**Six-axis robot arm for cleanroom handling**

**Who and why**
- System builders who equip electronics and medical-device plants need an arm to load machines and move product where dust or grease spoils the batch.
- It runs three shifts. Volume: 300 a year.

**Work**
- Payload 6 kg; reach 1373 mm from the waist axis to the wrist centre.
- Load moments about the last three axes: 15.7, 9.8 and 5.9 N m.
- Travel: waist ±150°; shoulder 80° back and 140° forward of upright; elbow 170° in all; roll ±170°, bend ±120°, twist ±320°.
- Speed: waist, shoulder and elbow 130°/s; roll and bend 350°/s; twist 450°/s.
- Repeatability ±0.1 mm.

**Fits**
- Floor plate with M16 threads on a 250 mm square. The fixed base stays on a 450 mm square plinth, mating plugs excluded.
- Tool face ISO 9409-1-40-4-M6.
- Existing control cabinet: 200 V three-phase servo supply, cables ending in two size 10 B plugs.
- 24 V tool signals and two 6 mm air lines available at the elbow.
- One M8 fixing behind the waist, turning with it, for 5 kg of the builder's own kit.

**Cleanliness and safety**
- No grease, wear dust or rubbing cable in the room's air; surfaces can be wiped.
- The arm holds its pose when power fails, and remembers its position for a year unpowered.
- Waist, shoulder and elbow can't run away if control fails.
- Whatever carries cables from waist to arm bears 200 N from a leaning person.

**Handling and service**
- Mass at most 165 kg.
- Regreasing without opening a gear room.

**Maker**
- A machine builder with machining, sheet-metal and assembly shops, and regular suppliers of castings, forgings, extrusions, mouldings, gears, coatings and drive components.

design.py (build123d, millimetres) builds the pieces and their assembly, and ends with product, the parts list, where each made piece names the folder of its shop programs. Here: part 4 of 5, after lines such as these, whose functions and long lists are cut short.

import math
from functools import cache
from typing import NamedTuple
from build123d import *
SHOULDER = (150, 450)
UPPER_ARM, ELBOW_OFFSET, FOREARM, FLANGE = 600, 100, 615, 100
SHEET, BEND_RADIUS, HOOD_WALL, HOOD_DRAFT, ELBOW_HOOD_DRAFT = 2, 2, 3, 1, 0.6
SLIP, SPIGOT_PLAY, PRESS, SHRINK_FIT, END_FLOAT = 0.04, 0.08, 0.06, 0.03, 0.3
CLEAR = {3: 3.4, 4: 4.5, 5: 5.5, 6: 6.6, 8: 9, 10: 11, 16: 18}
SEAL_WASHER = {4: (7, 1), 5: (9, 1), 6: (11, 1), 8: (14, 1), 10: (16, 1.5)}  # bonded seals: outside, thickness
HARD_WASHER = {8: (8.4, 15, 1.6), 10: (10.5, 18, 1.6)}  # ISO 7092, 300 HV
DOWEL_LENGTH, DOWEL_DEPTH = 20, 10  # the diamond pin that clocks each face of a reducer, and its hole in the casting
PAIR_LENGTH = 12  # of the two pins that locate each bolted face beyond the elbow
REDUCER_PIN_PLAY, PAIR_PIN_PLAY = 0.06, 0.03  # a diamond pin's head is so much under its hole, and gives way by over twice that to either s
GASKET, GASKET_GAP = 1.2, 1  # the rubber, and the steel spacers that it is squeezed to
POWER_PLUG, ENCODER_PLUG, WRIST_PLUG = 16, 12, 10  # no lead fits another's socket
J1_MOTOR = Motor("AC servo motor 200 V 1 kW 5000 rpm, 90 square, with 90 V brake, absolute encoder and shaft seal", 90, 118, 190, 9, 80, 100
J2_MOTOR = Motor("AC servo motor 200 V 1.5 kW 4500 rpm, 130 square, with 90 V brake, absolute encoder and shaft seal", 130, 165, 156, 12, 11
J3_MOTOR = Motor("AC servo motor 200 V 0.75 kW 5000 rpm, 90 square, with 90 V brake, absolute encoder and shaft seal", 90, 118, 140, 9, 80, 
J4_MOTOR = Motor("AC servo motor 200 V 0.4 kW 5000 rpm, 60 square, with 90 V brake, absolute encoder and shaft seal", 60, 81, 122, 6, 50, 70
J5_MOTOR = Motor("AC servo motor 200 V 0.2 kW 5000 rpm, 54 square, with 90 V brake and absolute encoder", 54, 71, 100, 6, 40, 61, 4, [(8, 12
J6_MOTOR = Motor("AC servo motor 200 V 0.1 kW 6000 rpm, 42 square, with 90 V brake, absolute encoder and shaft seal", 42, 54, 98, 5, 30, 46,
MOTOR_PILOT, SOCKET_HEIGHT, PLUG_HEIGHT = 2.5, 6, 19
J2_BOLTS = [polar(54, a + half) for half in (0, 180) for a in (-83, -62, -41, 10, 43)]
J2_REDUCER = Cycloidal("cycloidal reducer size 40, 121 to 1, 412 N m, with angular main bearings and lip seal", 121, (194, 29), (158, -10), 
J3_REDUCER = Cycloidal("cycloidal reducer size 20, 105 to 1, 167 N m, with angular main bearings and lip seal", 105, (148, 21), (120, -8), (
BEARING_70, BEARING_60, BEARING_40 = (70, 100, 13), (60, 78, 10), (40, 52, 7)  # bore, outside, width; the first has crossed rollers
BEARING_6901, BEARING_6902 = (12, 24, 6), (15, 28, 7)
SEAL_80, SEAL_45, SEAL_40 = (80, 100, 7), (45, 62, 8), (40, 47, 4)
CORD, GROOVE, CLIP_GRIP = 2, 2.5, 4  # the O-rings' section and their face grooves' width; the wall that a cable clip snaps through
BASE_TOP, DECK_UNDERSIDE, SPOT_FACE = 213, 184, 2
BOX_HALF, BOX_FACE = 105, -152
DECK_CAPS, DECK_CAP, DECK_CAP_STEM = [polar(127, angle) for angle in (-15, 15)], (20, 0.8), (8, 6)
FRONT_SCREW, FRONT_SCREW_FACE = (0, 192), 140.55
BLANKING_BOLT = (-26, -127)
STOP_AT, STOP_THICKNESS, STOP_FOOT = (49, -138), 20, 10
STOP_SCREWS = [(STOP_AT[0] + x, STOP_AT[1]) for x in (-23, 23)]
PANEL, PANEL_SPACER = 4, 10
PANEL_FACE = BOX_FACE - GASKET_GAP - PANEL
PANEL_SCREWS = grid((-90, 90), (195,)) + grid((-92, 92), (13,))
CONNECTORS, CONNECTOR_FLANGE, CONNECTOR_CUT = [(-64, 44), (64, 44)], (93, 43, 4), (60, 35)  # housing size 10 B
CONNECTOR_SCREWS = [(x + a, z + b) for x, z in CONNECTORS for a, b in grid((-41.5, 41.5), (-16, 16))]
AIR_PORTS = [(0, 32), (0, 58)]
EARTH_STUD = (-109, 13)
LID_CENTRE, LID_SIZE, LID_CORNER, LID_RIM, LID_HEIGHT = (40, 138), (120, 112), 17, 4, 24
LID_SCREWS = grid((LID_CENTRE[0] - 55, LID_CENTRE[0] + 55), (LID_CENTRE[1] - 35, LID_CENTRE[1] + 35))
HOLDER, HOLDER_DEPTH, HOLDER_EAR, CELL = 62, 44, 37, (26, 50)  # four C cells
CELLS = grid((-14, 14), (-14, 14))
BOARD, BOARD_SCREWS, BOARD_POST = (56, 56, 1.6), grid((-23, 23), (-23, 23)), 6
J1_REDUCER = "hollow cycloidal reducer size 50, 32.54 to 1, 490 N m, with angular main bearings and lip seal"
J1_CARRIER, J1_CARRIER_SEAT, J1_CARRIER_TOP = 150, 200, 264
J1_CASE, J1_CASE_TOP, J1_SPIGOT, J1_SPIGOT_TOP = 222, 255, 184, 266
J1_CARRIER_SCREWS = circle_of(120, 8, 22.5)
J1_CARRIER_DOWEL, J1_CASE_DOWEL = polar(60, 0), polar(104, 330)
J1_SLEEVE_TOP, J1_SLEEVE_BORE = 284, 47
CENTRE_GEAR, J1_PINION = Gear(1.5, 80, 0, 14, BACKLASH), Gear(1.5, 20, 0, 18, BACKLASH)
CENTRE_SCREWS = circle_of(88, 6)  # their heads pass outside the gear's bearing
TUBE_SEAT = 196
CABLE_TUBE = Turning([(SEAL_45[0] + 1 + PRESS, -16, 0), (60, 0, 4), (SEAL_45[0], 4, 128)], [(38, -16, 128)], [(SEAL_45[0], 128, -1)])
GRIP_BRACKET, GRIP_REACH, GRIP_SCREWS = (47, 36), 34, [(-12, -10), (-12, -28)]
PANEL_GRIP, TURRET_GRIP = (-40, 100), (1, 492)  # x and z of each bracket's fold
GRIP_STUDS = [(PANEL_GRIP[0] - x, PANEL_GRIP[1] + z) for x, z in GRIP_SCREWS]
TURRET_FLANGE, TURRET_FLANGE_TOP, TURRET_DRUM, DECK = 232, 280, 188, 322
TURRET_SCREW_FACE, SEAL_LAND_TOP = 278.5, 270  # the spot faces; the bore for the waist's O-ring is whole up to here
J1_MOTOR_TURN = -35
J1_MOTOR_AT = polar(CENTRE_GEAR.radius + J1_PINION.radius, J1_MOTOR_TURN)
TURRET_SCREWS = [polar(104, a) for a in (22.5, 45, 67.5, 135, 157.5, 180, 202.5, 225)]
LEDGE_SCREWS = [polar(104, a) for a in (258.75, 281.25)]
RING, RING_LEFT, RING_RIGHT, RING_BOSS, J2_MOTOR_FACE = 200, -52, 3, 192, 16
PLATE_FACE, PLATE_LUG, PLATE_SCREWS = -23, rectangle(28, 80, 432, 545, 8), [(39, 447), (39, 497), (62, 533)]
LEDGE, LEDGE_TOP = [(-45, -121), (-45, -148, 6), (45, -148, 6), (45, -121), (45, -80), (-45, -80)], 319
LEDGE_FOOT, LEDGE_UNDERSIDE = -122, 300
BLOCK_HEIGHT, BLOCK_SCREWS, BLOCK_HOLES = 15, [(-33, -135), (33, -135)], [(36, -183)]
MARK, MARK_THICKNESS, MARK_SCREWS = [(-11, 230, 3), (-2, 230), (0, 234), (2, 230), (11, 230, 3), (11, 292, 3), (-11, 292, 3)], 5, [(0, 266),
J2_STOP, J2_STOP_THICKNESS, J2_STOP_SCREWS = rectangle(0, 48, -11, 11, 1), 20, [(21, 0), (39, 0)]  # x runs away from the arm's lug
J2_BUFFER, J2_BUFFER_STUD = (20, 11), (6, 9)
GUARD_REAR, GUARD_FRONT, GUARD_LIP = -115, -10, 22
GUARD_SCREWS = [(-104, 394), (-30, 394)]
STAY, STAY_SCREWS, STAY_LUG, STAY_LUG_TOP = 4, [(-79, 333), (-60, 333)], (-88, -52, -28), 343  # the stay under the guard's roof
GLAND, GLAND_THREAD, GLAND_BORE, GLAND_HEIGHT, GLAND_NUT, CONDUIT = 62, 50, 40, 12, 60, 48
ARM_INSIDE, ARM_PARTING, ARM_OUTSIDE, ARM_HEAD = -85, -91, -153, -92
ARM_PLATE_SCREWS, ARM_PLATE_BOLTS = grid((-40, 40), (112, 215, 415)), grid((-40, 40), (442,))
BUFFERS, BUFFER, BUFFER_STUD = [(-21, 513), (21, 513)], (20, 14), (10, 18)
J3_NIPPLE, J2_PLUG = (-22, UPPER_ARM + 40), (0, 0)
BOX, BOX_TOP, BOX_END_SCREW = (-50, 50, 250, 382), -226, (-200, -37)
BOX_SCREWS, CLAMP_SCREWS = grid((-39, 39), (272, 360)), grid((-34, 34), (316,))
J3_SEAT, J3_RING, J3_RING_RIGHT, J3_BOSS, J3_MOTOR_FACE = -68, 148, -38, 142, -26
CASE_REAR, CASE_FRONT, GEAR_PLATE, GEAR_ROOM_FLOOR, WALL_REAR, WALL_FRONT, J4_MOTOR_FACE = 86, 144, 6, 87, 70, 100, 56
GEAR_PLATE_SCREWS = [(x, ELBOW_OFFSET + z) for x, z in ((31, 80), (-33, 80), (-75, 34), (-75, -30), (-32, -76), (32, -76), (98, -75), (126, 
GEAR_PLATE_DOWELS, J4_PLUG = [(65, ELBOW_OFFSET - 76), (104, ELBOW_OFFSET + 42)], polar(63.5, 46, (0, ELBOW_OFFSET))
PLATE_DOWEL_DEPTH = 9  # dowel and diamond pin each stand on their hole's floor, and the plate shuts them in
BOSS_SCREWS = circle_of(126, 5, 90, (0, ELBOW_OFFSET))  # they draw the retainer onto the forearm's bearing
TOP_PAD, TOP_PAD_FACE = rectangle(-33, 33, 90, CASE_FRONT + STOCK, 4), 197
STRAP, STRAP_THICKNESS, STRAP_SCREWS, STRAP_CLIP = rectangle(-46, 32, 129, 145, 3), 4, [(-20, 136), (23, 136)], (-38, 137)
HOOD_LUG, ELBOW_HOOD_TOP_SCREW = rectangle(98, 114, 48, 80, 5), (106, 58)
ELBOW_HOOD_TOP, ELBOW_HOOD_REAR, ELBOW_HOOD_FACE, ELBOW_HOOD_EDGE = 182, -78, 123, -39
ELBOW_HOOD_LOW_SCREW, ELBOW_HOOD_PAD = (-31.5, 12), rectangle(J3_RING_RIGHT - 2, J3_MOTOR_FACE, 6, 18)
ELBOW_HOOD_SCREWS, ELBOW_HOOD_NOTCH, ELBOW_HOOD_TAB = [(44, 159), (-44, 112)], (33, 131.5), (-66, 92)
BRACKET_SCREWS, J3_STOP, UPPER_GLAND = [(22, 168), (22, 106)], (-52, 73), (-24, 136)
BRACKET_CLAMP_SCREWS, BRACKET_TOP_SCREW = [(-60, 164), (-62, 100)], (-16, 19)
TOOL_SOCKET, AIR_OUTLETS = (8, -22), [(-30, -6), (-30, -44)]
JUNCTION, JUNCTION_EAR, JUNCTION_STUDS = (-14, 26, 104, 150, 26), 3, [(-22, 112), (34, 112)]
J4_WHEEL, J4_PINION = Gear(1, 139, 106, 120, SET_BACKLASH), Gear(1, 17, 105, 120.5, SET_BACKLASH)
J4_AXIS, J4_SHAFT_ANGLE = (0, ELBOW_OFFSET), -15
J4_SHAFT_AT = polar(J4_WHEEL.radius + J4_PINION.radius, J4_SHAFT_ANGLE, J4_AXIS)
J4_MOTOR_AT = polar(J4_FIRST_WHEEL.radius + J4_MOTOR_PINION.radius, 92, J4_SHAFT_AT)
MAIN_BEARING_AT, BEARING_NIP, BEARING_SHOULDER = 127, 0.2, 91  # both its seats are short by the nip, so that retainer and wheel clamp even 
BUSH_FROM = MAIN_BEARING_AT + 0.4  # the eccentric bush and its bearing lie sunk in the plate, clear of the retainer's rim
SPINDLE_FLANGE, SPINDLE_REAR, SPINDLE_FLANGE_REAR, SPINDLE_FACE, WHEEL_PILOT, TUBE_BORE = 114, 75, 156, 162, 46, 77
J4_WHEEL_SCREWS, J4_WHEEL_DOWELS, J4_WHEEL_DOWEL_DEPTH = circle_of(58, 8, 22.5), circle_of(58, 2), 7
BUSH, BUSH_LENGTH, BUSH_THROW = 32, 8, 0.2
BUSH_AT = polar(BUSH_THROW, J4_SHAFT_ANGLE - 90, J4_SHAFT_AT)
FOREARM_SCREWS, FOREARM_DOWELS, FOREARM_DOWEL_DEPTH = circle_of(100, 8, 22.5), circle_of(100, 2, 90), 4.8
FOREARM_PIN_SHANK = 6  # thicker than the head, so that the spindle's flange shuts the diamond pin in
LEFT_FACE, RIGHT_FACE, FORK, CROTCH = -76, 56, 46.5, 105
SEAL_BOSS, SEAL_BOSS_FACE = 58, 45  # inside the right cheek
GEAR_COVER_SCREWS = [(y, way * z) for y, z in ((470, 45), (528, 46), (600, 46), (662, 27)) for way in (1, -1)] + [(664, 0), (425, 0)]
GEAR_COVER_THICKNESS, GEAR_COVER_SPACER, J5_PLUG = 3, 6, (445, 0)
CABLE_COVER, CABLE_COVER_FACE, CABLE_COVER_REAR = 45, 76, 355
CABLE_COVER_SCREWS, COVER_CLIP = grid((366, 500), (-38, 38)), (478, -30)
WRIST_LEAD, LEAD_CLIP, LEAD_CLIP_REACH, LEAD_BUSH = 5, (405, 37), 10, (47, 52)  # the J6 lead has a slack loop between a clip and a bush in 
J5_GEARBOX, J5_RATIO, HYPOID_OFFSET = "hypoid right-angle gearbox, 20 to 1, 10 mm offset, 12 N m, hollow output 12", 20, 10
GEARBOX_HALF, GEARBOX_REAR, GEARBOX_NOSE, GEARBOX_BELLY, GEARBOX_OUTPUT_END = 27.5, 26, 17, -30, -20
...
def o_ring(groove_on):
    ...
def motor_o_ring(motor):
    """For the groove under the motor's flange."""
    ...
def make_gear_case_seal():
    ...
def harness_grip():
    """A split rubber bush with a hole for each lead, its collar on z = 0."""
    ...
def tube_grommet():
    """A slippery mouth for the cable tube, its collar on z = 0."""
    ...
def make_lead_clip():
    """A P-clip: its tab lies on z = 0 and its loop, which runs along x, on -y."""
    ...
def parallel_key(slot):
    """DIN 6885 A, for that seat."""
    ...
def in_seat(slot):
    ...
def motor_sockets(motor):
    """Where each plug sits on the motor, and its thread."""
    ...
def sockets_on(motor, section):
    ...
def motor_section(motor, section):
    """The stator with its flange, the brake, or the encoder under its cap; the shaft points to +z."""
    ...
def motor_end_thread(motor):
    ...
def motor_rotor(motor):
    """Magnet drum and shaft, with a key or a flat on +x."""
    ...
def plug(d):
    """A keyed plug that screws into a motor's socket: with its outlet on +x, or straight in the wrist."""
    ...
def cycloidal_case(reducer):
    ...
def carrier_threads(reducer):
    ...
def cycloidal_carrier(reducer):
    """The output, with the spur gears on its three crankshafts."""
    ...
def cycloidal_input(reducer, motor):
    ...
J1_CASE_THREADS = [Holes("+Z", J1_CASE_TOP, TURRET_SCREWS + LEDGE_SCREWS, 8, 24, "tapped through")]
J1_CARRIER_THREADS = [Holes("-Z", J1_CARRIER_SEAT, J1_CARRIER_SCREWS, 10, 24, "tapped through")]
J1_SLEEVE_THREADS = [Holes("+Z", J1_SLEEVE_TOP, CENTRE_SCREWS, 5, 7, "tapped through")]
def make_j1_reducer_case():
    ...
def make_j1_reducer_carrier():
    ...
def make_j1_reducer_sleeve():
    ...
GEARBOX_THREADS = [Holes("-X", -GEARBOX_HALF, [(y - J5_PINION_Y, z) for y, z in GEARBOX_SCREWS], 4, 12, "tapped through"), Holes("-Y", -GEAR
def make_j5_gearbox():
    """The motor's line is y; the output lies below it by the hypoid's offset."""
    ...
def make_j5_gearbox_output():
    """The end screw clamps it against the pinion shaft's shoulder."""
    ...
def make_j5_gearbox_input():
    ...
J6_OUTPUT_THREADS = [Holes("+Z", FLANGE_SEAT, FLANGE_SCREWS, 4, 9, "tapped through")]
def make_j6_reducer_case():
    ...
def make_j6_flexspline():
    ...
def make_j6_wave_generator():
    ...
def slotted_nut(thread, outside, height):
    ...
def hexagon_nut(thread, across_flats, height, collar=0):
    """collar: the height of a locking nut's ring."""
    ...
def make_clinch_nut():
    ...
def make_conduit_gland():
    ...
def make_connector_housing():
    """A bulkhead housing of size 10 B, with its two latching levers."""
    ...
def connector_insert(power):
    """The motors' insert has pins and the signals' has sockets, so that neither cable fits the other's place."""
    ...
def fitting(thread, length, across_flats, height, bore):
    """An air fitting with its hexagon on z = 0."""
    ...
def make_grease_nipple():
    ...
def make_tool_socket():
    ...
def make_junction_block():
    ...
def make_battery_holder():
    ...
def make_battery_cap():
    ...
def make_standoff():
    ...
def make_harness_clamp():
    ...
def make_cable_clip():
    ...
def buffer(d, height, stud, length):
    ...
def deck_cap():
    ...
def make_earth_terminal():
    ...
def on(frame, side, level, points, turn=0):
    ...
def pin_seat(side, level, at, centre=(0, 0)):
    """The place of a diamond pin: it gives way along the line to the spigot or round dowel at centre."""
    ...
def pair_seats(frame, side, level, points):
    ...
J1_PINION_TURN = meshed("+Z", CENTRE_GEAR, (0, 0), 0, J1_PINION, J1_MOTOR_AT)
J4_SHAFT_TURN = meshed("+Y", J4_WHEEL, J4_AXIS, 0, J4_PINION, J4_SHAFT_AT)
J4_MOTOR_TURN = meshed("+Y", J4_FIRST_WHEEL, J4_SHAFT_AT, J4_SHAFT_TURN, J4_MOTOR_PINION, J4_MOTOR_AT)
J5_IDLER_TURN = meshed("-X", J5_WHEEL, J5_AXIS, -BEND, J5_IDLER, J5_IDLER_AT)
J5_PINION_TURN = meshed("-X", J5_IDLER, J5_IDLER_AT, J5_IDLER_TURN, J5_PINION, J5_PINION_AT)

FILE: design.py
MOTORS = {  # each with the place of its flange
    "J1": (J1_MOTOR, seat("-Z", DECK, J1_MOTOR_AT, 270 - J1_MOTOR_TURN)),
    "J2": (J2_MOTOR, seat("-X", J2_MOTOR_FACE, SHOULDER, 180)),
    "J3": (J3_MOTOR, ELBOW * seat("-X", J3_MOTOR_FACE, turn=-90)),
    "J4": (J4_MOTOR, ELBOW * seat("+Y", J4_MOTOR_FACE, J4_MOTOR_AT, 90)),
    "J5": (J5_MOTOR, FORE * seat("+Y", J5_PINION_Y - GEARBOX_REAR)),
    "J6": (J6_MOTOR, HAND * seat("+Y", WRIST_FRONT)),
}
PLUGS = {axis: [place * socket * Rot(0, 0, {"J1": -90, "J4": 0}.get(axis, 90)) for socket, _ in motor_sockets(motor)] for axis, (motor, place) in MOTORS.items()}
J2_SEAT, J3_PLACE = seat("-X", RING_LEFT, SHOULDER), ELBOW * seat("-X", J3_SEAT)
J2_OUTPUT, J3_OUTPUT = ARM * seat("-X", RING_LEFT), ARM * seat("-X", J3_SEAT, (0, UPPER_ARM))
J4_LINE, J4_SHAFT_LINE = ELBOW * seat("+Y", 0, J4_AXIS), ELBOW * seat("+Y", 0, J4_SHAFT_AT, J4_SHAFT_TURN)
J4_MOTOR_LINE = ELBOW * seat("+Y", 0, J4_MOTOR_AT, J4_MOTOR_TURN)
J5_LEFT, J5_RIGHT, J6_LINE = HAND * seat("-X", 0), HAND * seat("+X", 0), HAND * seat("+Y", 0, turn=180)
J5_IDLER_LINE, J5_PINION_LINE = FORE * seat("-X", 0, J5_IDLER_AT, J5_IDLER_TURN), FORE * seat("-X", 0, J5_PINION_AT, J5_PINION_TURN)
PLATE_NUTS, BRACKET_NUTS = clinch_seats(*TURRET_PLATE), clinch_seats(*ELBOW_BRACKET)
BUSH_PLACE, STUB_PLACE = ELBOW * seat("-Y", BUSH_FROM + BUSH_LENGTH, BUSH_AT, J4_SHAFT_ANGLE + 90), FORE * seat("-X", 0, J5_IDLER_AT)
STUB_WASHER_PLACE, LEAD_CLIP_PLACE = FORE * seat("-X", -72, STUB_AT), FORE * seat("+X", RIGHT_FACE, LEAD_CLIP)
J4_BEARINGS = [J4_SHAFT_LINE * Pos(0, 0, z) for z in (GEAR_ROOM_FLOOR - BEARING_6901[2], BUSH_FROM)]
J5_BEARINGS = [J5_LEFT * Pos(0, 0, J5_BEARING_AT), J5_RIGHT * Pos(0, 0, RIGHT_FACE - BEARING_40[2])]
J5_GEAR_BEARINGS = [J5_IDLER_LINE * Pos(0, 0, STUB.outside[-1][1]), J5_PINION_LINE * Pos(0, 0, J5_BEARING_AT)]
GRIP_BRACKETS = [seat("+Y", PANEL_FACE + PANEL, PANEL_GRIP, 180), seat("-Y", PLATE_LUG[0][0], TURRET_GRIP)]
GRIPS = [Pos((place * Pos(0, SHEET + BEND_RADIUS, GRIP_REACH)).position) for place in GRIP_BRACKETS]
DOWELS = {  # each with its diameter, the casting that it is pressed into, and its place on that casting's face
    "J1 carrier dowel": (10, "Base", pin_seat("+Z", J1_CARRIER_SEAT, J1_CARRIER_DOWEL)),
    "J1 case dowel": (8, "Turret", pin_seat("-Z", J1_CASE_TOP, J1_CASE_DOWEL)),
    "J2 case dowel": (J2_REDUCER.case_screw, "Turret", J2_SEAT * Pos(J2_REDUCER.case_pcd / 2, 0)),
    "J2 arm dowel": (J2_REDUCER.output_screw, "Upper arm", ARM * pin_seat("+X", J2_CARRIER_SEAT, J2_REDUCER.output_dowel)),
    "J3 arm dowel": (J3_REDUCER.output_screw, "Upper arm", ARM * pin_seat("+X", J3_CARRIER_SEAT, ARM_J3_DOWEL, (0, UPPER_ARM))),
    "J3 case dowel": (J3_REDUCER.case_screw, "Elbow housing", J3_PLACE * Pos(J3_REDUCER.case_pcd / 2, 0)),
}
PIN_PAIRS = {  # each with its diameter, the piece that it is pressed into, the depth of the blind holes on whose floors it stands, and its places on that piece's face
    "Plate": (5, "Elbow housing", PLATE_DOWEL_DEPTH, pair_seats(ELBOW, "+Y", CASE_FRONT, GEAR_PLATE_DOWELS)),
    "Forearm": (5, "Forearm", FOREARM_DOWEL_DEPTH, pair_seats(FORE, "-Y", SPINDLE_FACE, FOREARM_DOWELS)),
    "Wrist": (4, "Wrist body", J6_DOWEL_DEPTH, pair_seats(HAND, "+Y", WRIST_FRONT, J6_DOWELS)),
}
WHEEL_PINS = {  # likewise; a pilot centres each wheel, so both its pins give way toward the axis
    "Spindle diamond pin": (5, "J4 wheel", J4_WHEEL_DOWEL_DEPTH, [J4_LINE * pin_seat("+Z", MAIN_BEARING_AT, at) for at in J4_WHEEL_DOWELS]),
    "Wheel diamond pin": (4, "J5 wheel", 6, [J5_LEFT * pin_seat("-Z", PIVOT_SEAT, at) for at in J5_WHEEL_DOWELS]),
}
THICK_SHANKS = {"Forearm": FOREARM_PIN_SHANK}
GEAR_COVER_PLACE, COLLAR_PLACES = FORE * seat("+X", GEAR_COVER_FACE), [FORE * seat("+Y", 0, turn=turn) for turn in (0, 180)]
SQUEEZE = (GASKET - GASKET_GAP) / 2
HOLDER_PLACE = seat("-Y", PANEL_FACE, LID_CENTRE)
GUARD_FRONT_LEAF, GUARD_FRONT_PLANE = list(leaves(*GUARD))[-1]
GLANDS = [GUARD_FRONT_PLANE.location * Pos(*GUARD_FRONT_LEAF.holes[0][:2]) * Rot(180, 0, 0), ARM * seat("-Z", BOX[2], (BOX_GLAND, 0)), ARM * seat("+Z", BOX[3], (BOX_GLAND, 0)), ELBOW * seat("-X", J3_SEAT - SHEET, UPPER_GLAND)]


def up(z):
    return Pos(0, 0, z)


class Screws(NamedTuple):
    body: str
    places: list
    standard: str
    d: int
    length: int
    finish: str = "blackened steel"
    under: str = ""  # under the head: a bonded "seal" where the hole opens into grease, or a hardened "washer" on cast aluminium


def motor_bolts(axis, body, length):
    motor, place = MOTORS[axis]
    return Screws(body, on(place, "-Z", -motor.flange, motor_screws(motor, (0, 0))), CAP, motor.screw, length)


def port_plugs(body, frame, ports):
    return Screws(body, [frame * seat(side, level, at) * up(-1.5) for side, level, at, _ in ports], SET, 6, 8, BRIGHT)


# The screws go in with medium thread locker, which also seals the sunken plugs, the stub screw and the J6 motor's screws.
# It cracks ABS: the screws of hoods, collar, cable cover, battery lid, holder, board and cap go in dry, and so does the earth screw.
# The J6 unit and its motor, and the upper arm on both carriers, go on with flange sealant
CAP, BUTTON, SET, BRIGHT = "ISO4762", "ISO7380", "ISO4026", "stainless steel"
SCREWS = {
    "J1 carrier screw": Screws("base", on(WORLD, "-Z", DECK_UNDERSIDE + SPOT_FACE, J1_CARRIER_SCREWS), CAP, 10, 35, under="seal"),
    "Stop bracket screw": Screws("base", on(WORLD, "+Z", BASE_TOP + STOP_FOOT, STOP_SCREWS), CAP, 8, 25),
    "Blanking bolt": Screws("base", on(WORLD, "+Z", BASE_TOP, [BLANKING_BOLT]), CAP, 10, 16),
    "Front screw": Screws("base", on(WORLD, "+Y", FRONT_SCREW_FACE, [FRONT_SCREW]), BUTTON, 5, 6, BRIGHT),
    "Panel screw": Screws("base", on(WORLD, "-Y", PANEL_FACE, PANEL_SCREWS), CAP, 6, 16, BRIGHT),
    "Connector screw": Screws("base", on(WORLD, "-Y", PANEL_FACE - CONNECTOR_FLANGE[2], CONNECTOR_SCREWS), CAP, 4, 8, BRIGHT),
    "Earth screw": Screws("base", on(WORLD, "-Y", PANEL_FACE - 1.5, [EARTH_STUD]), BUTTON, 4, 6, BRIGHT),
    "Holder screw": Screws("base", on(WORLD, "-Y", PANEL_FACE - 3, HOLDER_SCREWS), CAP, 4, 8),
    "Board screw": Screws("base", on(HOLDER_PLACE, "-Z", -HOLDER_DEPTH - BOARD_POST - BOARD[2], BOARD_SCREWS), CAP, 3, 8),
    "Battery cap screw": Screws("base", on(HOLDER_PLACE, "+Z", 16, [(0, 0)]), BUTTON, 4, 12),
    "Lid screw": Screws("base", on(WORLD, "-Y", PANEL_FACE - LID_RIM, LID_SCREWS), CAP, 4, 8, BRIGHT),
    "Centre gear screw": Screws("centre gear", on(WORLD, "+Z", J1_SLEEVE_TOP + CENTRE_GEAR.end - 5.5, CENTRE_SCREWS), CAP, 5, 16),
    "Turret screw": Screws("turret", on(WORLD, "+Z", TURRET_SCREW_FACE, TURRET_SCREWS), CAP, 8, 45),
    "Ledge screw": Screws("turret", on(WORLD, "+Z", LEDGE_TOP, LEDGE_SCREWS), CAP, 8, 80),
    "Block screw": Screws("turret", on(WORLD, "+Z", LEDGE_TOP + BLOCK_HEIGHT, BLOCK_SCREWS), CAP, 8, 30, BRIGHT),
    "Mark screw": Screws("turret", on(WORLD, "-Y", LEDGE_FOOT - MARK_THICKNESS, MARK_SCREWS), BUTTON, 5, 12, BRIGHT),
    "J1 pinion screw": Screws("J1 rotor", on(WORLD, "-Z", J1_SLEEVE_TOP - 3, [J1_MOTOR_AT]), CAP, 5, 16),
    "J1 motor screw": motor_bolts("J1", "turret", 20),
    "J2 case screw": Screws("turret", on(WORLD, "-X", RING_LEFT - 20, J2_CASE_SCREWS), CAP, 8, 35),
    "Stop block screw": Screws("turret", on(WORLD, "-X", RING_LEFT - J2_STOP_THICKNESS, J2_STOP_BOLTS), CAP, 10, 35, "zinc steel"),
    "Grip screw": Screws("turret", on(WORLD, "-Y", PLATE_LUG[0][0] - SHEET, TURRET_GRIP_SCREWS), CAP, 4, 10),
    "J2 motor screw": motor_bolts("J2", "turret", 25),
    "J2 input screw": Screws("J2 rotor", [J2_SEAT * up(J2_REDUCER.spigot[1] + 4)], CAP, 6, 35),
    "Turret plate screw": Screws("turret", on(WORLD, "-X", PLATE_FACE - SHEET, PLATE_SCREWS), BUTTON, 5, 12, BRIGHT),
    "Guard screw": Screws("turret", on(WORLD, "-X", PLATE_FACE - 2 * SHEET, GUARD_SCREWS), BUTTON, 5, 8, BRIGHT),
    "Stay screw": Screws("turret", on(WORLD, "+Y", GUARD_FRONT, STAY_SCREWS), CAP, 8, 16),
    "Turret plug": port_plugs("turret", WORLD, TURRET_PORTS),
    "Hood tab screw": Screws("turret", [plane.location for plane in HOOD_SEATS[:3]], BUTTON, 5, 10, BRIGHT),
    "Hood front screw": Screws("turret", [HOOD_SEATS[3].location], BUTTON, 5, 12, BRIGHT),
    "J2 arm screw": Screws("upper arm", on(ARM, "-X", ARM_BOLT_FACE, J2_BOLTS), CAP, 10, 60, under="washer"),
    "J3 arm screw": Screws("upper arm", on(ARM, "-X", ARM_BOLT_FACE, ARM_J3_BOLTS), CAP, 8, 50, under="washer"),
    "Grease plug": Screws("upper arm", on(ARM, "-X", ARM_OUTSIDE, [J2_PLUG, (0, UPPER_ARM)]), CAP, 8, 10, under="seal"),
    "Arm plate screw": Screws("upper arm", on(ARM, "-X", ARM_OUTSIDE - SHEET, ARM_PLATE_SCREWS), BUTTON, 5, 12, BRIGHT),
    "Arm plate bolt": Screws("upper arm", on(ARM, "-X", ARM_OUTSIDE - SHEET, ARM_PLATE_BOLTS), CAP, 6, 12),
    "Box end screw": Screws("upper arm", on(ARM, "+Z", BOX[3], [BOX_END_SCREW]), BUTTON, 3, 6, BRIGHT),
    "Clamp screw": Screws("upper arm", on(ARM, "-X", BOX_TOP, CLAMP_SCREWS), BUTTON, 5, 12, BRIGHT),
    "Box screw": Screws("upper arm", on(ARM, "-X", BOX_TOP, BOX_SCREWS), BUTTON, 5, 12, BRIGHT),
    "J3 case screw": Screws("elbow", on(ELBOW, "-X", J3_SEAT - 14, J3_CASE_SCREWS), CAP, 6, 25),
    "J3 motor screw": motor_bolts("J3", "elbow", 20),
    "J3 input screw": Screws("J3 rotor", [J3_PLACE * up(J3_REDUCER.spigot[1] + 4)], CAP, 5, 20),
    "J4 motor screw": motor_bolts("J4", "elbow", 16),
    "J4 set screw": Screws("J4 rotor", on(J4_MOTOR_LINE, "+X", 10.5, J4_SET_SCREW.at), SET, 4, 6),
    "Gear plate screw": Screws("elbow", on(ELBOW, "+Y", PLATE_FRONT, GEAR_PLATE_SCREWS), BUTTON, 5, 16, BRIGHT),
    "J4 grease plug": Screws("elbow", on(ELBOW, "+Y", PLATE_FRONT, [J4_PLUG]), BUTTON, 6, 10, BRIGHT, under="seal"),
    "Boss screw": Screws("elbow", on(ELBOW, "+Y", PLATE_FRONT, BOSS_SCREWS), BUTTON, 5, 30, BRIGHT, under="seal"),
    "Bush set screw": Screws("elbow", on(ELBOW, "+X", BUSH_AT[0] + BUSH / 2 + 6, BUSH_LOCK.at), SET, 4, 6),
    "J4 wheel screw": Screws("forearm", on(J4_LINE, "-Z", J4_WHEEL.start, J4_WHEEL_SCREWS), CAP, 5, 30),
    "Elbow plug": port_plugs("elbow", ELBOW, ELBOW_PORTS),
    "Strap screw": Screws("elbow", on(ELBOW, "+Z", TOP_PAD_FACE + STRAP_THICKNESS, STRAP_SCREWS), CAP, 6, 12, BRIGHT),
    "Bracket screw": Screws("elbow", on(ELBOW, "-X", J3_SEAT - SHEET, BRACKET_SCREWS), BUTTON, 5, 12, BRIGHT),
    "Blanking screw": Screws("elbow", on(ELBOW, "-X", J3_SEAT - SHEET, BRACKET_CLAMP_SCREWS) + on(ELBOW, "+Z", BRACKET_TOP, [BRACKET_TOP_SCREW]), BUTTON, 5, 6, BRIGHT),
    "J3 stop screw": Screws("elbow", on(ELBOW, "-X", J3_SEAT - SHEET, [J3_STOP]), CAP, 10, 20),

    "Elbow hood screw": Screws("elbow", on(ELBOW, "-Y", ELBOW_HOOD_REAR, ELBOW_HOOD_SCREWS), BUTTON, 5, 8, BRIGHT),
    "Elbow hood rim screw": Screws("elbow", on(ELBOW, "+Z", ELBOW_HOOD_TOP, [ELBOW_HOOD_TOP_SCREW]) + on(ELBOW, "-Y", ELBOW_HOOD_REAR, [ELBOW_HOOD_LOW_SCREW]), BUTTON, 5, 12, BRIGHT),
    "Forearm screw": Screws("forearm", on(FORE, "-Y", SPINDLE_FLANGE_REAR, FOREARM_SCREWS), CAP, 5, 14),
    "Collar screw": Screws("forearm", [place * COLLAR_SEAT.location for place in COLLAR_PLACES], BUTTON, 3, 8, BRIGHT),
    "J5 motor screw": motor_bolts("J5", "forearm", 14),
    "Gearbox screw": Screws("forearm", on(FORE, "-X", GEARBOX_SCREW_FACE, GEARBOX_SCREWS), CAP, 4, 40, under="seal"),
    "J5 pinion screw": Screws("J5 pinion", on(J5_PINION_LINE, "-Z", GEARBOX_OUTPUT_END - 2, [(0, 0)]), CAP, 5, 12),
    "Stub screw": Screws("forearm", [STUB_WASHER_PLACE * up(1.2)], BUTTON, 5, 25),
    "Lead clip screw": Screws("forearm", [LEAD_CLIP_PLACE * up(1)], BUTTON, 4, 8),
    "Gear cover screw": Screws("forearm", on(FORE, "-X", GEAR_COVER_FACE, GEAR_COVER_SCREWS), BUTTON, 4, 12),
    "J5 grease plug": Screws("forearm", on(FORE, "-X", GEAR_COVER_FACE, [J5_PLUG]), BUTTON, 5, 8, BRIGHT, under="seal"),
    "Forearm plug": port_plugs("forearm", FORE, FOREARM_PORTS),
    "Cable cover screw": Screws("forearm", on(FORE, "+X", COVER_SCREW_FACE, CABLE_COVER_SCREWS), CAP, 4, 12),
    "J5 wheel screw": Screws("wrist", on(J5_LEFT, "+Z", J5_WHEEL.end - 10, J5_WHEEL_SCREWS), CAP, 4, 35, under="seal"),
    "Trunnion screw": Screws("wrist", on(J5_RIGHT, "+Z", TRUNNION.outside[-1][2], PIVOT_SCREWS), CAP, 3, 30),
    "J6 motor screw": motor_bolts("J6", "wrist", 12),
    "J6 input screw": Screws("J6 rotor", [J6_LINE * up(68)], CAP, 3, 10),
    "J6 case screw": Screws("wrist", on(J6_LINE, "+Z", J6_CASE_FLANGE, J6_CASE_SCREWS), CAP, 3, 12),
    "J6 plate screw": Screws("wrist", on(HAND, "+Y", J6_PLATE_FACE, J6_PLATE_SCREWS), BUTTON, 5, 25, BRIGHT),
    "J6 plug": Screws("wrist", [HAND * seat(port.side, port.level, J6_PLUG) for port in J6_PORTS], SET, 5, 5, BRIGHT),
    "Flange screw": Screws("flange", on(J6_LINE, "+Z", FLANGE_SCREW_FACE, FLANGE_SCREWS), CAP, 4, 10),
}


def under_head(s):
    """Bore, outside and thickness of what lies under a screw's head."""
    return HARD_WASHER[s.d] if s.under == "washer" else (s.d + 0.1, *SEAL_WASHER[s.d])


def screws(name):
    s = SCREWS[name]
    return [place * up(under_head(s)[2] if s.under else 0) * screw(s.standard, s.d, s.length) for place in s.places]


def washers(name):
    return [place * ring(*under_head(SCREWS[name])) for place in SCREWS[name].places]


def dowel(name):
    d, _, place = DOWELS[name]
    return place * diamond_pin(d, DOWEL_DEPTH, DOWEL_LENGTH - DOWEL_DEPTH, REDUCER_PIN_PLAY)


def pair_dowel(name):
    d, _, depth, (place, _) = PIN_PAIRS[name]
    return place * up(-depth) * ring(0, d, PAIR_LENGTH)


def pair_pin(name):
    d, _, depth, (_, place) = PIN_PAIRS[name]
    sunk = END_FLOAT if name in THICK_SHANKS else 0
    return place * up(-sunk) * diamond_pin(d, depth - sunk, PAIR_LENGTH - depth + sunk, PAIR_PIN_PLAY, THICK_SHANKS.get(name, d))


def wheel_pins(name):
    d, _, depth, places = WHEEL_PINS[name]
    return [place * diamond_pin(d, depth, PAIR_LENGTH - depth, PAIR_PIN_PLAY) for place in places]


def motor_part(axis, section):
    motor, place = MOTORS[axis]
    return place * motor_section(motor, section)


if __name__ == "__main__":
    assembly = Compound(children=[
        WORLD * make_base(),  # Base-1
        seat("-Y", STOP_AT[1] + STOP_THICKNESS / 2, (STOP_AT[0], BASE_TOP)) * make_stop_bracket(),  # Stop bracket-1
        *[place * deck_cap() for place in on(WORLD, "+Z", BASE_TOP, DECK_CAPS)],  # Deck cap
        seat("-Y", BOX_FACE + SQUEEZE) * make_panel_gasket(),  # Panel gasket-1
        *[place * ring(CLEAR[6], PANEL_SPACER, GASKET_GAP) for place in on(WORLD, "-Y", BOX_FACE, PANEL_SCREWS)],  # Panel spacer
        seat("-Y", BOX_FACE - GASKET_GAP) * make_connector_panel(),  # Connector panel-1
        seat("-Y", PANEL_FACE, CONNECTORS[0]) * make_connector_housing(),  # Power housing-1
        seat("-Y", PANEL_FACE, CONNECTORS[0]) * connector_insert(True),  # Power insert-1
        seat("-Y", PANEL_FACE, CONNECTORS[1]) * make_connector_housing(),  # Connector housing-1
        seat("-Y", PANEL_FACE, CONNECTORS[1]) * connector_insert(False),  # Connector insert-1
        *[place * fitting(12, 12, 17, 6, 9) for place in on(WORLD, "-Y", PANEL_FACE, AIR_PORTS)],  # Air inlet
        *[place * hexagon_nut(12, 18, 6) for place in on(WORLD, "+Y", PANEL_FACE + PANEL, AIR_PORTS)],  # Air inlet nut
        seat("-Y", PANEL_FACE, EARTH_STUD) * ring(4.3, 8, 0.5),  # Earth washer-1
        seat("-Y", PANEL_FACE - 0.5, EARTH_STUD) * make_earth_terminal(),  # Earth terminal-1
        HOLDER_PLACE * make_battery_holder(),  # Battery holder-1
        *[place * ring(0, *CELL) for place in on(HOLDER_PLACE, "+Z", 12 - CELL[1], CELLS)],  # Cell
        HOLDER_PLACE * make_battery_cap(),  # Battery cap-1
        HOLDER_PLACE * seat("-Z", -HOLDER_DEPTH - BOARD_POST) * make_battery_board(),  # Battery board-1
        HOLDER_PLACE * make_battery_lid(),  # Battery lid-1
        up(TUBE_SEAT) * make_cable_tube(),  # Cable tube-1
        *[place * ring(0, 4, 12) for place in on(WORLD, "+Y", PANEL_FACE, GRIP_STUDS)],  # Grip stud
        *[place * hexagon_nut(4, 7, 3.2, 1.8) for place in on(WORLD, "+Y", PANEL_FACE + PANEL + SHEET, GRIP_STUDS)],  # Grip nut
        *[place * make_grip_bracket() for place in GRIP_BRACKETS],  # Grip bracket
        *[place * harness_grip() for place in GRIPS],  # Harness grip
        *[seat(side, TUBE_SEAT + end) * tube_grommet() for side, end in zip(("-Z", "+Z"), CABLE_TUBE.inside[0][1:])],  # Tube grommet
        dowel("J1 carrier dowel"),  # J1 carrier dowel-1
        dowel("J1 case dowel"),  # J1 case dowel-1
        dowel("J2 case dowel"),  # J2 case dowel-1
        dowel("J2 arm dowel"),  # J2 arm dowel-1
        dowel("J3 arm dowel"),  # J3 arm dowel-1
        dowel("J3 case dowel"),  # J3 case dowel-1
        WORLD * make_j1_reducer_carrier(),  # J1 reducer carrier-1
        WORLD * make_j1_reducer_case(),  # J1 reducer case-1
        WORLD * make_j1_reducer_sleeve(),  # J1 reducer sleeve-1
        up(J1_CARRIER_SEAT + 6) * o_ring(J1_CARRIER),  # J1 carrier O-ring-1
        up(J1_CASE_TOP + 6) * o_ring(J1_SPIGOT),  # J1 case O-ring-1
        up(J1_SLEEVE_TOP) * make_centre_gear(),  # Centre gear-1
        up(J1_BEARING_AT) * ball_bearing(*BEARING_60, False),  # Bearing 60 outer ring-1
        up(J1_BEARING_AT) * ball_bearing(*BEARING_60, True),  # Bearing 60 inner ring-1
        seat("-Z", J1_BEARING_AT + 19) * lip_seal(*SEAL_45),  # Lip seal 45-1
        WORLD * make_turret(),  # Turret-1
        up(LEDGE_TOP) * make_rear_block(),  # Rear block-1
        seat("-Y", LEDGE_FOOT) * make_zero_mark(),  # Zero mark-1
        *[place * make_j2_stop_block() for place in J2_STOPS],  # J2 stop block
        *[place * seat("-X", 0, J2_BUFFER_AT) * buffer(*J2_BUFFER, *J2_BUFFER_STUD) for place in J2_STOPS],  # J2 buffer
        MOTORS["J1"][1] * up(0.4 * CORD) * motor_o_ring(J1_MOTOR),  # J1 motor O-ring-1
        motor_part("J1", "stator"),  # J1 stator-1
        motor_part("J1", "brake"),  # J1 brake-1
        motor_part("J1", "encoder"),  # J1 encoder-1
        seat("-Z", DECK, J1_MOTOR_AT, -J1_PINION_TURN) * motor_rotor(J1_MOTOR),  # J1 rotor-1
        seat("+Z", J1_SLEEVE_TOP - 1, J1_MOTOR_AT, J1_PINION_TURN) * make_j1_pinion(),  # J1 pinion-1
        seat("-Z", J1_SLEEVE_TOP - 1, J1_MOTOR_AT) * ring(5.3, 20, 2),  # J1 pinion washer-1
        J2_SEAT * cycloidal_case(J2_REDUCER),  # J2 reducer case-1
        J2_OUTPUT * cycloidal_carrier(J2_REDUCER),  # J2 reducer carrier-1
        J2_SEAT * cycloidal_input(J2_REDUCER, J2_MOTOR),  # J2 reducer input-1
        J2_SEAT * up(J2_REDUCER.spigot[1] / 2) * o_ring(J2_REDUCER.spigot[0]),  # J2 case O-ring-1
        J2_SEAT * up(J2_REDUCER.carrier[1] - 3) * o_ring(J2_REDUCER.carrier[0]),  # J2 carrier O-ring-1
        MOTORS["J2"][1] * up(0.4 * CORD) * motor_o_ring(J2_MOTOR),  # J2 motor O-ring-1
        motor_part("J2", "stator"),  # J2 stator-1
        motor_part("J2", "brake"),  # J2 brake-1
        motor_part("J2", "encoder"),  # J2 encoder-1
        seat("-X", J2_MOTOR_FACE, SHOULDER) * motor_rotor(J2_MOTOR),  # J2 rotor-1
        *[PLUGS[axis][0] * plug(POWER_PLUG) for axis in ("J1", "J2", "J3", "J4")],  # Motor plug
        *[PLUGS[axis][1] * plug(ENCODER_PLUG) for axis in ("J1", "J2", "J3", "J4")],  # Encoder plug
        WORLD * make_turret_plate(),  # Turret plate-1
        *[place * make_clinch_nut() for place in PLATE_NUTS],  # Plate nut
        WORLD * make_guard_roof(),  # Guard roof-1
        WORLD * make_guard(),  # Guard-1
        seat("-Y", GUARD_FRONT) * make_guard_stay(),  # Guard stay-1
        WORLD * make_shoulder_hood(),  # Shoulder hood-1
        *[place * make_conduit_gland() for place in GLANDS],  # Conduit gland
        *[place * seat("-Z", -SHEET) * slotted_nut(GLAND_THREAD, GLAND_NUT, 6) for place in GLANDS],  # Gland nut
        ARM * make_upper_arm(),  # Upper arm-1
        ARM * seat("+X", ARM_OUTSIDE - SHEET) * make_arm_plate(),  # Arm plate-1
        *[place * make_standoff() for place in on(ARM, "-X", ARM_OUTSIDE - SHEET, BOX_SCREWS)],  # Standoff
        ARM * make_cable_box(),  # Cable box-1
        ARM * make_harness_clamp(),  # Harness clamp-1
        *[place * buffer(*BUFFER, *BUFFER_STUD) for place in on(ARM, "+X", ARM_INSIDE, BUFFERS)],  # Buffer
        ARM * seat("-X", ARM_OUTSIDE, J3_NIPPLE) * make_grease_nipple(),  # Grease nipple-1
        J3_PLACE * cycloidal_case(J3_REDUCER),  # J3 reducer case-1
        J3_OUTPUT * cycloidal_carrier(J3_REDUCER),  # J3 reducer carrier-1
        J3_PLACE * cycloidal_input(J3_REDUCER, J3_MOTOR),  # J3 reducer input-1
        J3_PLACE * up(J3_REDUCER.spigot[1] / 2) * o_ring(J3_REDUCER.spigot[0]),  # J3 case O-ring-1
        J3_PLACE * up(J3_REDUCER.carrier[1] - 3) * o_ring(J3_REDUCER.carrier[0]),  # J3 carrier O-ring-1
        ELBOW * make_elbow_housing(),  # Elbow housing-1
        MOTORS["J3"][1] * up(0.4 * CORD) * motor_o_ring(J3_MOTOR),  # J3 motor O-ring-1
        motor_part("J3", "stator"),  # J3 stator-1
        motor_part("J3", "brake"),  # J3 brake-1
        motor_part("J3", "encoder"),  # J3 encoder-1
        ELBOW * seat("-X", J3_MOTOR_FACE) * motor_rotor(J3_MOTOR),  # J3 rotor-1
        MOTORS["J4"][1] * up(0.4 * CORD) * motor_o_ring(J4_MOTOR),  # J4 motor O-ring-1
        motor_part("J4", "stator"),  # J4 stator-1
        motor_part("J4", "brake"),  # J4 brake-1
        motor_part("J4", "encoder"),  # J4 encoder-1
        J4_MOTOR_LINE * up(J4_MOTOR_FACE) * motor_rotor(J4_MOTOR),  # J4 rotor-1
        J4_MOTOR_LINE * make_j4_motor_pinion(),  # J4 motor pinion-1
        J4_SHAFT_LINE * make_j4_pinion_shaft(),  # J4 pinion shaft-1
        J4_SHAFT_LINE * in_seat(J4_SHAFT_KEY) * parallel_key(J4_SHAFT_KEY),  # J4 shaft key-1
        J4_SHAFT_LINE * make_j4_first_wheel(),  # J4 first wheel-1
        *[place * small_bearing(*BEARING_6901, False) for place in J4_BEARINGS],  # Bearing 6901 outer ring
        *[place * small_bearing(*BEARING_6901, True) for place in J4_BEARINGS],  # Bearing 6901 inner ring
        BUSH_PLACE * make_eccentric_bush(),  # Eccentric bush-1
        J4_LINE * make_spindle(),  # Spindle-1
        J4_LINE * make_j4_wheel(),  # J4 wheel-1
        *wheel_pins("Spindle diamond pin"),  # Spindle diamond pin
        J4_LINE * up(MAIN_BEARING_AT) * crossed_roller_bearing(False),  # Bearing 70 outer ring-1
        J4_LINE * up(MAIN_BEARING_AT) * crossed_roller_bearing(True),  # Bearing 70 inner ring-1
        J4_LINE * make_bearing_retainer(),  # Bearing retainer-1
        J4_LINE * up(GEAR_ROOM_FLOOR - SEAL_45[2]) * lip_seal(*SEAL_45),  # Lip seal 45-2
        J4_LINE * seat("-Z", PLATE_FRONT) * lip_seal(*SEAL_80),  # Lip seal 80-1
        ELBOW * make_gear_plate(),  # Gear plate-1
        ELBOW * make_gear_case_seal(),  # Gear case seal-1
        pair_dowel("Plate"),  # Plate dowel-1
        pair_pin("Plate"),  # Plate diamond pin-1
        ELBOW * up(TOP_PAD_FACE) * make_top_strap(),  # Top strap-1
        ELBOW * seat("+Z", TOP_PAD_FACE + STRAP_THICKNESS, STRAP_CLIP) * make_cable_clip(),  # Cable clip-1
        ELBOW * make_elbow_bracket(),  # Elbow bracket-1
        ELBOW * seat("+Z", BRACKET_TOP, TOOL_SOCKET) * make_tool_socket(),  # Tool socket-1
        ELBOW * seat("-Z", BRACKET_TOP - SHEET, TOOL_SOCKET) * slotted_nut(30, 38, 5),  # Socket nut-1
        *[place * fitting(12, 12, 19, 16, 6) for place in on(ELBOW, "+Z", BRACKET_TOP, AIR_OUTLETS)],  # Air outlet
        *[place * hexagon_nut(12, 18, 6) for place in on(ELBOW, "-Z", BRACKET_TOP - SHEET, AIR_OUTLETS)],  # Air outlet nut
        *[ELBOW * place * make_clinch_nut() for place in BRACKET_NUTS],  # Bracket nut
        *[place * ring(0, 4, 12) for place in on(ELBOW, "+Y", BRACKET_REAR, JUNCTION_STUDS)],  # Junction stud
        ELBOW * make_junction_block(),  # Junction block-1
        *[place * hexagon_nut(4, 7, 3.2, 1.8) for place in on(ELBOW, "+Y", BRACKET_REAR + SHEET + JUNCTION_EAR, JUNCTION_STUDS)],  # Junction nut
        ELBOW * ELBOW_HOOD_PLACE * make_elbow_hood(),  # Elbow hood-1
        pair_dowel("Forearm"),  # Forearm dowel-1
        pair_pin("Forearm"),  # Forearm diamond pin-1
        FORE * make_forearm(),  # Forearm-1
        *[place * make_collar_half() for place in COLLAR_PLACES],  # Collar half
        motor_part("J5", "stator"),  # J5 stator-1
        motor_part("J5", "brake"),  # J5 brake-1
        motor_part("J5", "encoder"),  # J5 encoder-1
        MOTORS["J5"][1] * motor_rotor(J5_MOTOR),  # J5 rotor-1
        *[place * plug(WRIST_PLUG) for axis in ("J5", "J6") for place in PLUGS[axis]],  # Wrist plug
        FORE * Pos(0, J5_PINION_Y, 0) * make_j5_gearbox(),  # J5 gearbox-1
        MOTORS["J5"][1] * make_j5_gearbox_input(),  # J5 gearbox input-1
        J5_PINION_LINE * make_j5_gearbox_output(),  # J5 gearbox output-1
        J5_PINION_LINE * make_j5_pinion_shaft(),  # J5 pinion shaft-1
        J5_PINION_LINE * in_seat(J5_PINION_KEY) * parallel_key(J5_PINION_KEY),  # J5 pinion key-1
        J5_PINION_LINE * seat("-Z", GEARBOX_OUTPUT_END) * ring(5.3, 18, 2),  # J5 pinion washer-1
        STUB_PLACE * make_eccentric_stub(),  # Eccentric stub-1
        J5_IDLER_LINE * make_j5_idler(),  # J5 idler-1
        *[place * small_bearing(*BEARING_6902, False) for place in J5_GEAR_BEARINGS],  # Bearing 6902 outer ring
        *[place * small_bearing(*BEARING_6902, True) for place in J5_GEAR_BEARINGS],  # Bearing 6902 inner ring
        STUB_WASHER_PLACE * ring(5.3, 18, 1.2),  # Stub washer-1
        *[place * ball_bearing(*BEARING_40, False, sealed=True) for place in J5_BEARINGS],  # Bearing 40 outer ring
        *[place * ball_bearing(*BEARING_40, True) for place in J5_BEARINGS],  # Bearing 40 inner ring
        *[place * lip_seal(*SEAL_40) for place in (J5_LEFT * up(50), J5_RIGHT * up(SEAL_BOSS_FACE))],  # Lip seal 40
        J5_RIGHT * up(RIGHT_FACE) * ring(40.1, 44, PIVOT_SHIM),  # Pivot shim-1
        J5_RIGHT * up(LEAD_BUSH[0]) * ring(WRIST_LEAD, TRUNNION.inside[0][0] + 0.6, LEAD_BUSH[1] - LEAD_BUSH[0]),  # Lead bush-1
        LEAD_CLIP_PLACE * make_lead_clip(),  # Lead clip-1
        GEAR_COVER_PLACE * up(GEAR_COVER_THICKNESS - SQUEEZE) * make_gear_gasket(),  # Gear gasket-1
        *[place * ring(4.3, GEAR_COVER_SPACER, GASKET_GAP) for place in on(FORE, "-X", LEFT_FACE, GEAR_COVER_SCREWS)],  # Cover spacer
        GEAR_COVER_PLACE * make_gear_cover(),  # Gear cover-1
        *[GEAR_COVER_PLACE * place * make_clinch_nut() for place in clinch_seats(GEAR_COVER_LEAF, Plane.XY, GEAR_COVER_THICKNESS)],  # Cover nut
        FORE * make_cable_cover(),  # Cable cover-1
        FORE * seat("+X", CABLE_COVER_FACE, COVER_CLIP) * make_cable_clip(),  # Cable clip-2
        J5_LEFT * make_j5_wheel(),  # J5 wheel-1
        *wheel_pins("Wheel diamond pin"),  # Wheel diamond pin
        J5_RIGHT * make_trunnion(),  # Trunnion-1
        HAND * make_wrist_body(),  # Wrist body-1
        HAND * make_j6_housing(),  # J6 housing-1
        pair_dowel("Wrist"),  # Wrist dowel-1
        pair_pin("Wrist"),  # Wrist diamond pin-1
        motor_part("J6", "stator"),  # J6 stator-1
        motor_part("J6", "brake"),  # J6 brake-1
        motor_part("J6", "encoder"),  # J6 encoder-1
        J6_LINE * up(WRIST_FRONT) * motor_rotor(J6_MOTOR),  # J6 rotor-1
        J6_LINE * make_j6_reducer_case(),  # J6 reducer case-1
        J6_LINE * make_j6_flexspline(),  # J6 flexspline-1
        J6_LINE * make_j6_wave_generator(),  # J6 wave generator-1
        J6_LINE * make_tool_flange(),  # Tool flange-1
        J6_LINE * pin_seat("-Z", J6_OUTPUT_FACE, TOOL_DOWEL) * diamond_pin(6, TOOL_DOWEL_SHANK, TOOL_DOWEL_HEAD, PAIR_PIN_PLAY),  # Tool dowel-1

        *screws("J1 carrier screw"),  # J1 carrier screw
        *screws("Stop bracket screw"),  # Stop bracket screw
        *screws("Blanking bolt"),  # Blanking bolt
        *screws("Front screw"),  # Front screw
        *screws("Panel screw"),  # Panel screw
        *screws("Connector screw"),  # Connector screw
        *screws("Earth screw"),  # Earth screw
        *screws("Holder screw"),  # Holder screw
        *screws("Board screw"),  # Board screw
        *screws("Battery cap screw"),  # Battery cap screw
        *screws("Lid screw"),  # Lid screw
        *screws("Centre gear screw"),  # Centre gear screw
        *screws("Turret screw"),  # Turret screw
        *screws("Ledge screw"),  # Ledge screw
        *screws("Block screw"),  # Block screw
        *screws("Mark screw"),  # Mark screw
        *screws("J1 pinion screw"),  # J1 pinion screw
        *screws("J1 motor screw"),  # J1 motor screw
        *screws("J2 case screw"),  # J2 case screw
        *screws("Stop block screw"),  # Stop block screw
        *screws("Grip screw"),  # Grip screw
        *screws("J2 motor screw"),  # J2 motor screw
        *screws("J2 input screw"),  # J2 input screw
        *screws("Turret plate screw"),  # Turret plate screw
        *screws("Guard screw"),  # Guard screw
        *screws("Stay screw"),  # Stay screw
        *screws("Turret plug"),  # Turret plug
        *screws("Hood tab screw"),  # Hood tab screw
        *screws("Hood front screw"),  # Hood front screw
        *screws("J2 arm screw"),  # J2 arm screw
        *screws("J3 arm screw"),  # J3 arm screw
        *screws("Grease plug"),  # Grease plug
        *screws("Arm plate screw"),  # Arm plate screw
        *screws("Arm plate bolt"),  # Arm plate bolt
        *screws("Box end screw"),  # Box end screw
        *screws("Clamp screw"),  # Clamp screw
        *screws("Box screw"),  # Box screw
        *screws("J3 case screw"),  # J3 case screw
        *screws("J3 motor screw"),  # J3 motor screw
        *screws("J3 input screw"),  # J3 input screw
        *screws("J4 motor screw"),  # J4 motor screw
        *screws("J4 set screw"),  # J4 set screw
        *screws("Gear plate screw"),  # Gear plate screw
        *screws("J4 grease plug"),  # J4 grease plug
        *screws("Boss screw"),  # Boss screw
        *screws("Bush set screw"),  # Bush set screw
        *screws("J4 wheel screw"),  # J4 wheel screw
        *screws("Elbow plug"),  # Elbow plug
        *screws("Strap screw"),  # Strap screw
        *screws("Bracket screw"),  # Bracket screw
        *screws("Blanking screw"),  # Blanking screw
        *screws("J3 stop screw"),  # J3 stop screw
        *screws("Elbow hood screw"),  # Elbow hood screw
        *screws("Elbow hood rim screw"),  # Elbow hood rim screw
        *screws("Forearm screw"),  # Forearm screw
        *screws("Collar screw"),  # Collar screw
        *screws("J5 motor screw"),  # J5 motor screw
        *screws("Gearbox screw"),  # Gearbox screw
        *screws("J5 pinion screw"),  # J5 pinion screw
        *screws("Stub screw"),  # Stub screw
        *screws("Lead clip screw"),  # Lead clip screw
        *screws("Gear cover screw"),  # Gear cover screw
        *screws("J5 grease plug"),  # J5 grease plug
        *screws("Forearm plug"),  # Forearm plug
        *screws("Cable cover screw"),  # Cable cover screw
        *screws("J5 wheel screw"),  # J5 wheel screw
        *screws("Trunnion screw"),  # Trunnion screw
        *screws("J6 motor screw"),  # J6 motor screw
        *screws("J6 input screw"),  # J6 input screw
        *screws("J6 case screw"),  # J6 case screw
        *screws("J6 plate screw"),  # J6 plate screw
        *screws("J6 plug"),  # J6 plug
        *screws("Flange screw"),  # Flange screw
        *washers("J1 carrier screw"),  # J1 carrier screw seal
        *washers("J2 arm screw"),  # J2 arm screw washer
        *washers("J3 arm screw"),  # J3 arm screw washer
        *washers("Grease plug"),  # Grease plug seal
        *washers("J4 grease plug"),  # J4 grease plug seal
        *washers("Boss screw"),  # Boss screw seal
        *washers("Gearbox screw"),  # Gearbox screw seal
        *washers("J5 grease plug"),  # J5 grease plug seal
        *washers("J5 wheel screw"),  # J5 wheel screw seal
    ])

    def spot(frame, *p):
        return list((frame * Pos(*p)).position)

    def way(frame, *v):
        return list(((frame * Pos(*v)).position - frame.position).normalized())

    # ------------------------------------------------------------ pieces
    PAINT, BLACK, STEEL = "#e3e1d2 paint", "black paint", "ground steel"
    IRON, ALLOY, GEAR_STEEL, SHEET_STEEL = "cast iron", "aluminium A356", "case-hardening steel 16MnCr5", "steel DC01"

    def made(name, material, finish, tapped_holes=()):
        return {name: {"folder": name.lower().replace(" ", "_"), "material": material, "finish": finish, **({"threads": list(tapped_holes)} if tapped_holes else {})}}

    def bought(name, sold_as, material, finish, grams, tapped_holes=()):
        return {name: {"bought": sold_as, "material": material, "finish": finish, "grams": round(grams, 1), **({"threads": list(tapped_holes)} if tapped_holes else {})}}

    def bought_pin(name, d, length, play, shank_d=0):
        return bought(name, f"diamond locating pin {d} x {length}, hardened and ground, shank {max(d, shank_d)} p6, head {d - play:g}", "steel", STEEL, 0.005 * d ** 2 * length)

    def thread(male, d, pitch, start, end, place=WORLD):
        return [{"male": male, "d": d, "pitch": pitch, "from": spot(place, 0, 0, start), "to": spot(place, 0, 0, end)}]

    def motor_pieces(axis):
        motor, pieces = MOTORS[axis][0], bought(f"{axis} rotor", MOTORS[axis][0].name, "steel", STEEL, 0.2 * MOTORS[axis][0].grams, threads(motor_end_thread(MOTORS[axis][0])))
        for section, finish, share in (("stator", BLACK, 0.56), ("brake", "dark grey paint", 0.19), ("encoder", "#c0281e plastic", 0.05)):
            pieces |= bought(f"{axis} {section}", motor.name, "steel", finish, share * motor.grams, [t for place, d in sockets_on(motor, section) for t in thread(False, d, 1, 0, -SOCKET_HEIGHT, place)])
        return pieces

    def reducer_pieces(axis, reducer):
        return (bought(f"{axis} reducer case", reducer.name, "bearing steel", PAINT, 0.4 * reducer.grams) | bought(f"{axis} reducer carrier", reducer.name, "bearing steel", STEEL, 0.58 * reducer.grams, threads(carrier_threads(reducer)))
                | bought(f"{axis} reducer input", reducer.name, "bearing steel", STEEL, 0.02 * reducer.grams))

    def bearing_pieces(size, sold_as, grams):
        return bought(f"Bearing {size} outer ring", sold_as, "bearing steel", STEEL, 0.57 * grams) | bought(f"Bearing {size} inner ring", sold_as, "bearing steel", STEEL, 0.43 * grams)

    O_RINGS = {"J1 carrier": J1_CARRIER, "J1 case": J1_SPIGOT, "J2 case": J2_REDUCER.spigot[0], "J2 carrier": J2_REDUCER.carrier[0], "J3 case": J3_REDUCER.spigot[0], "J3 carrier": J3_REDUCER.carrier[0]}
    POWER_CONNECTOR = "heavy-duty bulkhead connector size 10 B, male, coded, 20 poles 500 V 16 A and 18 poles 250 V 10 A, with latching levers"
    CONNECTOR = "heavy-duty bulkhead connector size 10 B, female, coded, 42 poles, 250 V 10 A, with latching levers"
    entries = [
        made("Base", IRON, PAINT, threads([*BASE_CUTS, FRONT_THREAD])),
        made("Stop bracket", "structural steel S355", PAINT),
        made("Panel gasket", "rubber NBR", "black rubber"),
        made("Connector panel", "mild steel S235", PAINT, sheet_threads(PANEL_LEAF, Plane.XY, PANEL)),
        made("Battery lid", "ABS", PAINT),
        made("Battery board", "FR4", "green plastic"),
        made("Cable tube", "steel C45", STEEL),
        made("Grip bracket", SHEET_STEEL, "zinc steel"),
        made("Centre gear", GEAR_STEEL, STEEL),
        made("J1 pinion", GEAR_STEEL, STEEL),
        made("Turret", IRON, PAINT, threads(TURRET_CUTS + TURRET_DRILLING)),
        made("Rear block", "mild steel S235", "blackened steel"),
        made("Zero mark", "mild steel S235", PAINT),
        made("J2 stop block", "structural steel S355", PAINT, threads(J2_STOP_CUTS)),
        made("Turret plate", SHEET_STEEL, PAINT),
        made("Guard", SHEET_STEEL, PAINT),
        made("Guard roof", SHEET_STEEL, PAINT),
        made("Guard stay", "mild steel S235", PAINT),
        made("Shoulder hood", "ABS", PAINT),
        made("Upper arm", ALLOY, PAINT, threads(UPPER_ARM_CUTS + UPPER_ARM_GREASE_THREADS)),
        made("Arm plate", SHEET_STEEL, PAINT),
        made("Cable box", SHEET_STEEL, PAINT, sheet_threads(*CABLE_BOX)),
        made("Elbow housing", ALLOY, PAINT, threads(ELBOW_CUTS + ELBOW_DRILLING)),
        made("Gear plate", "aluminium 6061-T6", PAINT, threads([*GEAR_PLATE_CUTS, BUSH_LOCK])),
        made("Bearing retainer", "steel C45", STEEL, threads(RETAINER_CUTS)),
        made("Eccentric bush", "steel C45", STEEL),
        made("Spindle", "alloy steel 42CrMo4", STEEL, threads(SPINDLE_DRILLING)),
        made("J4 wheel", GEAR_STEEL, STEEL),
        made("J4 pinion shaft", GEAR_STEEL, STEEL),
        made("J4 first wheel", GEAR_STEEL, STEEL),
        made("J4 motor pinion", GEAR_STEEL, STEEL, threads([J4_SET_SCREW])),
        made("Top strap", "stainless steel 304", BRIGHT),
        made("Elbow bracket", SHEET_STEEL, PAINT),
        made("Elbow hood", "ABS", PAINT),
        made("Forearm", ALLOY, PAINT, threads(FOREARM_CUTS + FOREARM_DRILLING)),
        made("Collar half", "ABS", "white plastic"),
        made("Gear gasket", "rubber NBR", "black rubber"),
        made("Gear cover", "aluminium 5052-H32", PAINT),
        made("Cable cover", "ABS", PAINT),
        made("J5 pinion shaft", GEAR_STEEL, STEEL, threads(J5_PINION_CUTS)),
        made("J5 idler", GEAR_STEEL, STEEL),
        made("Eccentric stub", "steel C45", STEEL),
        made("J5 wheel", GEAR_STEEL, STEEL),
        made("Trunnion", "steel C45", STEEL),
        made("Wrist body", ALLOY, PAINT, threads(WRIST_CUTS)),
        made("J6 housing", "aluminium 6061-T6", "black anodised", threads(J6_HOUSING_CUTS + J6_PORTS)),
        made("Tool flange", "steel C45", "blackened steel", threads(TOOL_FLANGE_CUTS)),
        *(motor_pieces(axis) for axis in MOTORS),
        bought("J1 reducer case", J1_REDUCER, "bearing steel", PAINT, 6600, threads(J1_CASE_THREADS)),
        bought("J1 reducer carrier", J1_REDUCER, "bearing steel", STEEL, 7600, threads(J1_CARRIER_THREADS)),
        bought("J1 reducer sleeve", J1_REDUCER, "bearing steel", STEEL, 400, threads(J1_SLEEVE_THREADS)),
        reducer_pieces("J2", J2_REDUCER),
        reducer_pieces("J3", J3_REDUCER),
        bought("J5 gearbox", J5_GEARBOX, "aluminium", "aluminium", 280, threads(GEARBOX_THREADS)),
        bought("J5 gearbox input", J5_GEARBOX, "steel", STEEL, 15),
        bought("J5 gearbox output", J5_GEARBOX, "steel", STEEL, 110),
        bought("J6 reducer case", J6_REDUCER, "steel", "blackened steel", 420),
        bought("J6 flexspline", J6_REDUCER, "steel", "blackened steel", 240, threads(J6_OUTPUT_THREADS)),
        bought("J6 wave generator", J6_REDUCER, "steel", STEEL, 70),
        bearing_pieces(70, "crossed roller bearing 70 x 100 x 13, split outer ring, preloaded, 27.7 kN", 350),
        bearing_pieces(60, "thin section bearing 60 x 78 x 10, radial", 104),
        bearing_pieces(40, "thin section bearing 40 x 52 x 7, radial, sealed both sides, greased for life", 33),
        {f"Bearing {size} {part} ring": {"bought": f"BEARING {size}"} for size in (6901, 6902) for part in ("outer", "inner")},
        *(bought(f"Lip seal {bore}", f"rotary shaft seal {bore} x {outside} x {width}, type A, nbr", "rubber NBR", "black rubber", bore * width / 16) for bore, outside, width in (SEAL_80, SEAL_45, SEAL_40)),
        {f"{name} O-ring": {"bought": f"ORING {o_ring_bore(d):g}x{CORD}"} for name, d in O_RINGS.items()},
        {f"{axis} motor O-ring": {"bought": f"ORING {MOTORS[axis][0].pilot + 2 * CORD}x{CORD}"} for axis in ("J1", "J2", "J3", "J4")},
        bought("Gear case seal", f"round sealing cord {CORD} mm, nbr, spliced", "rubber NBR", "black rubber", 2.5),
        *(bought(f"{name} seal", f"bonded seal M{s.d}, steel with nbr lip", "steel", "zinc steel", 0.015 * s.d ** 2) for name, s in SCREWS.items() if s.under == "seal"),
        *(bought(f"{name} washer", f"hardened washer ISO 7092 M{s.d}, 300 HV", "steel", "blackened steel", 0.022 * s.d ** 2) for name, s in SCREWS.items() if s.under == "washer"),
        bought("Panel spacer", "spacer ring 6.6 x 10 x 1", "steel", "zinc steel", 0.35),
        bought("Cover spacer", "spacer ring 4.3 x 6 x 1", "steel", "zinc steel", 0.1),
        bought("Harness grip", "split multi-hole cable bush 38, nbr", "rubber NBR", "black rubber", 13),
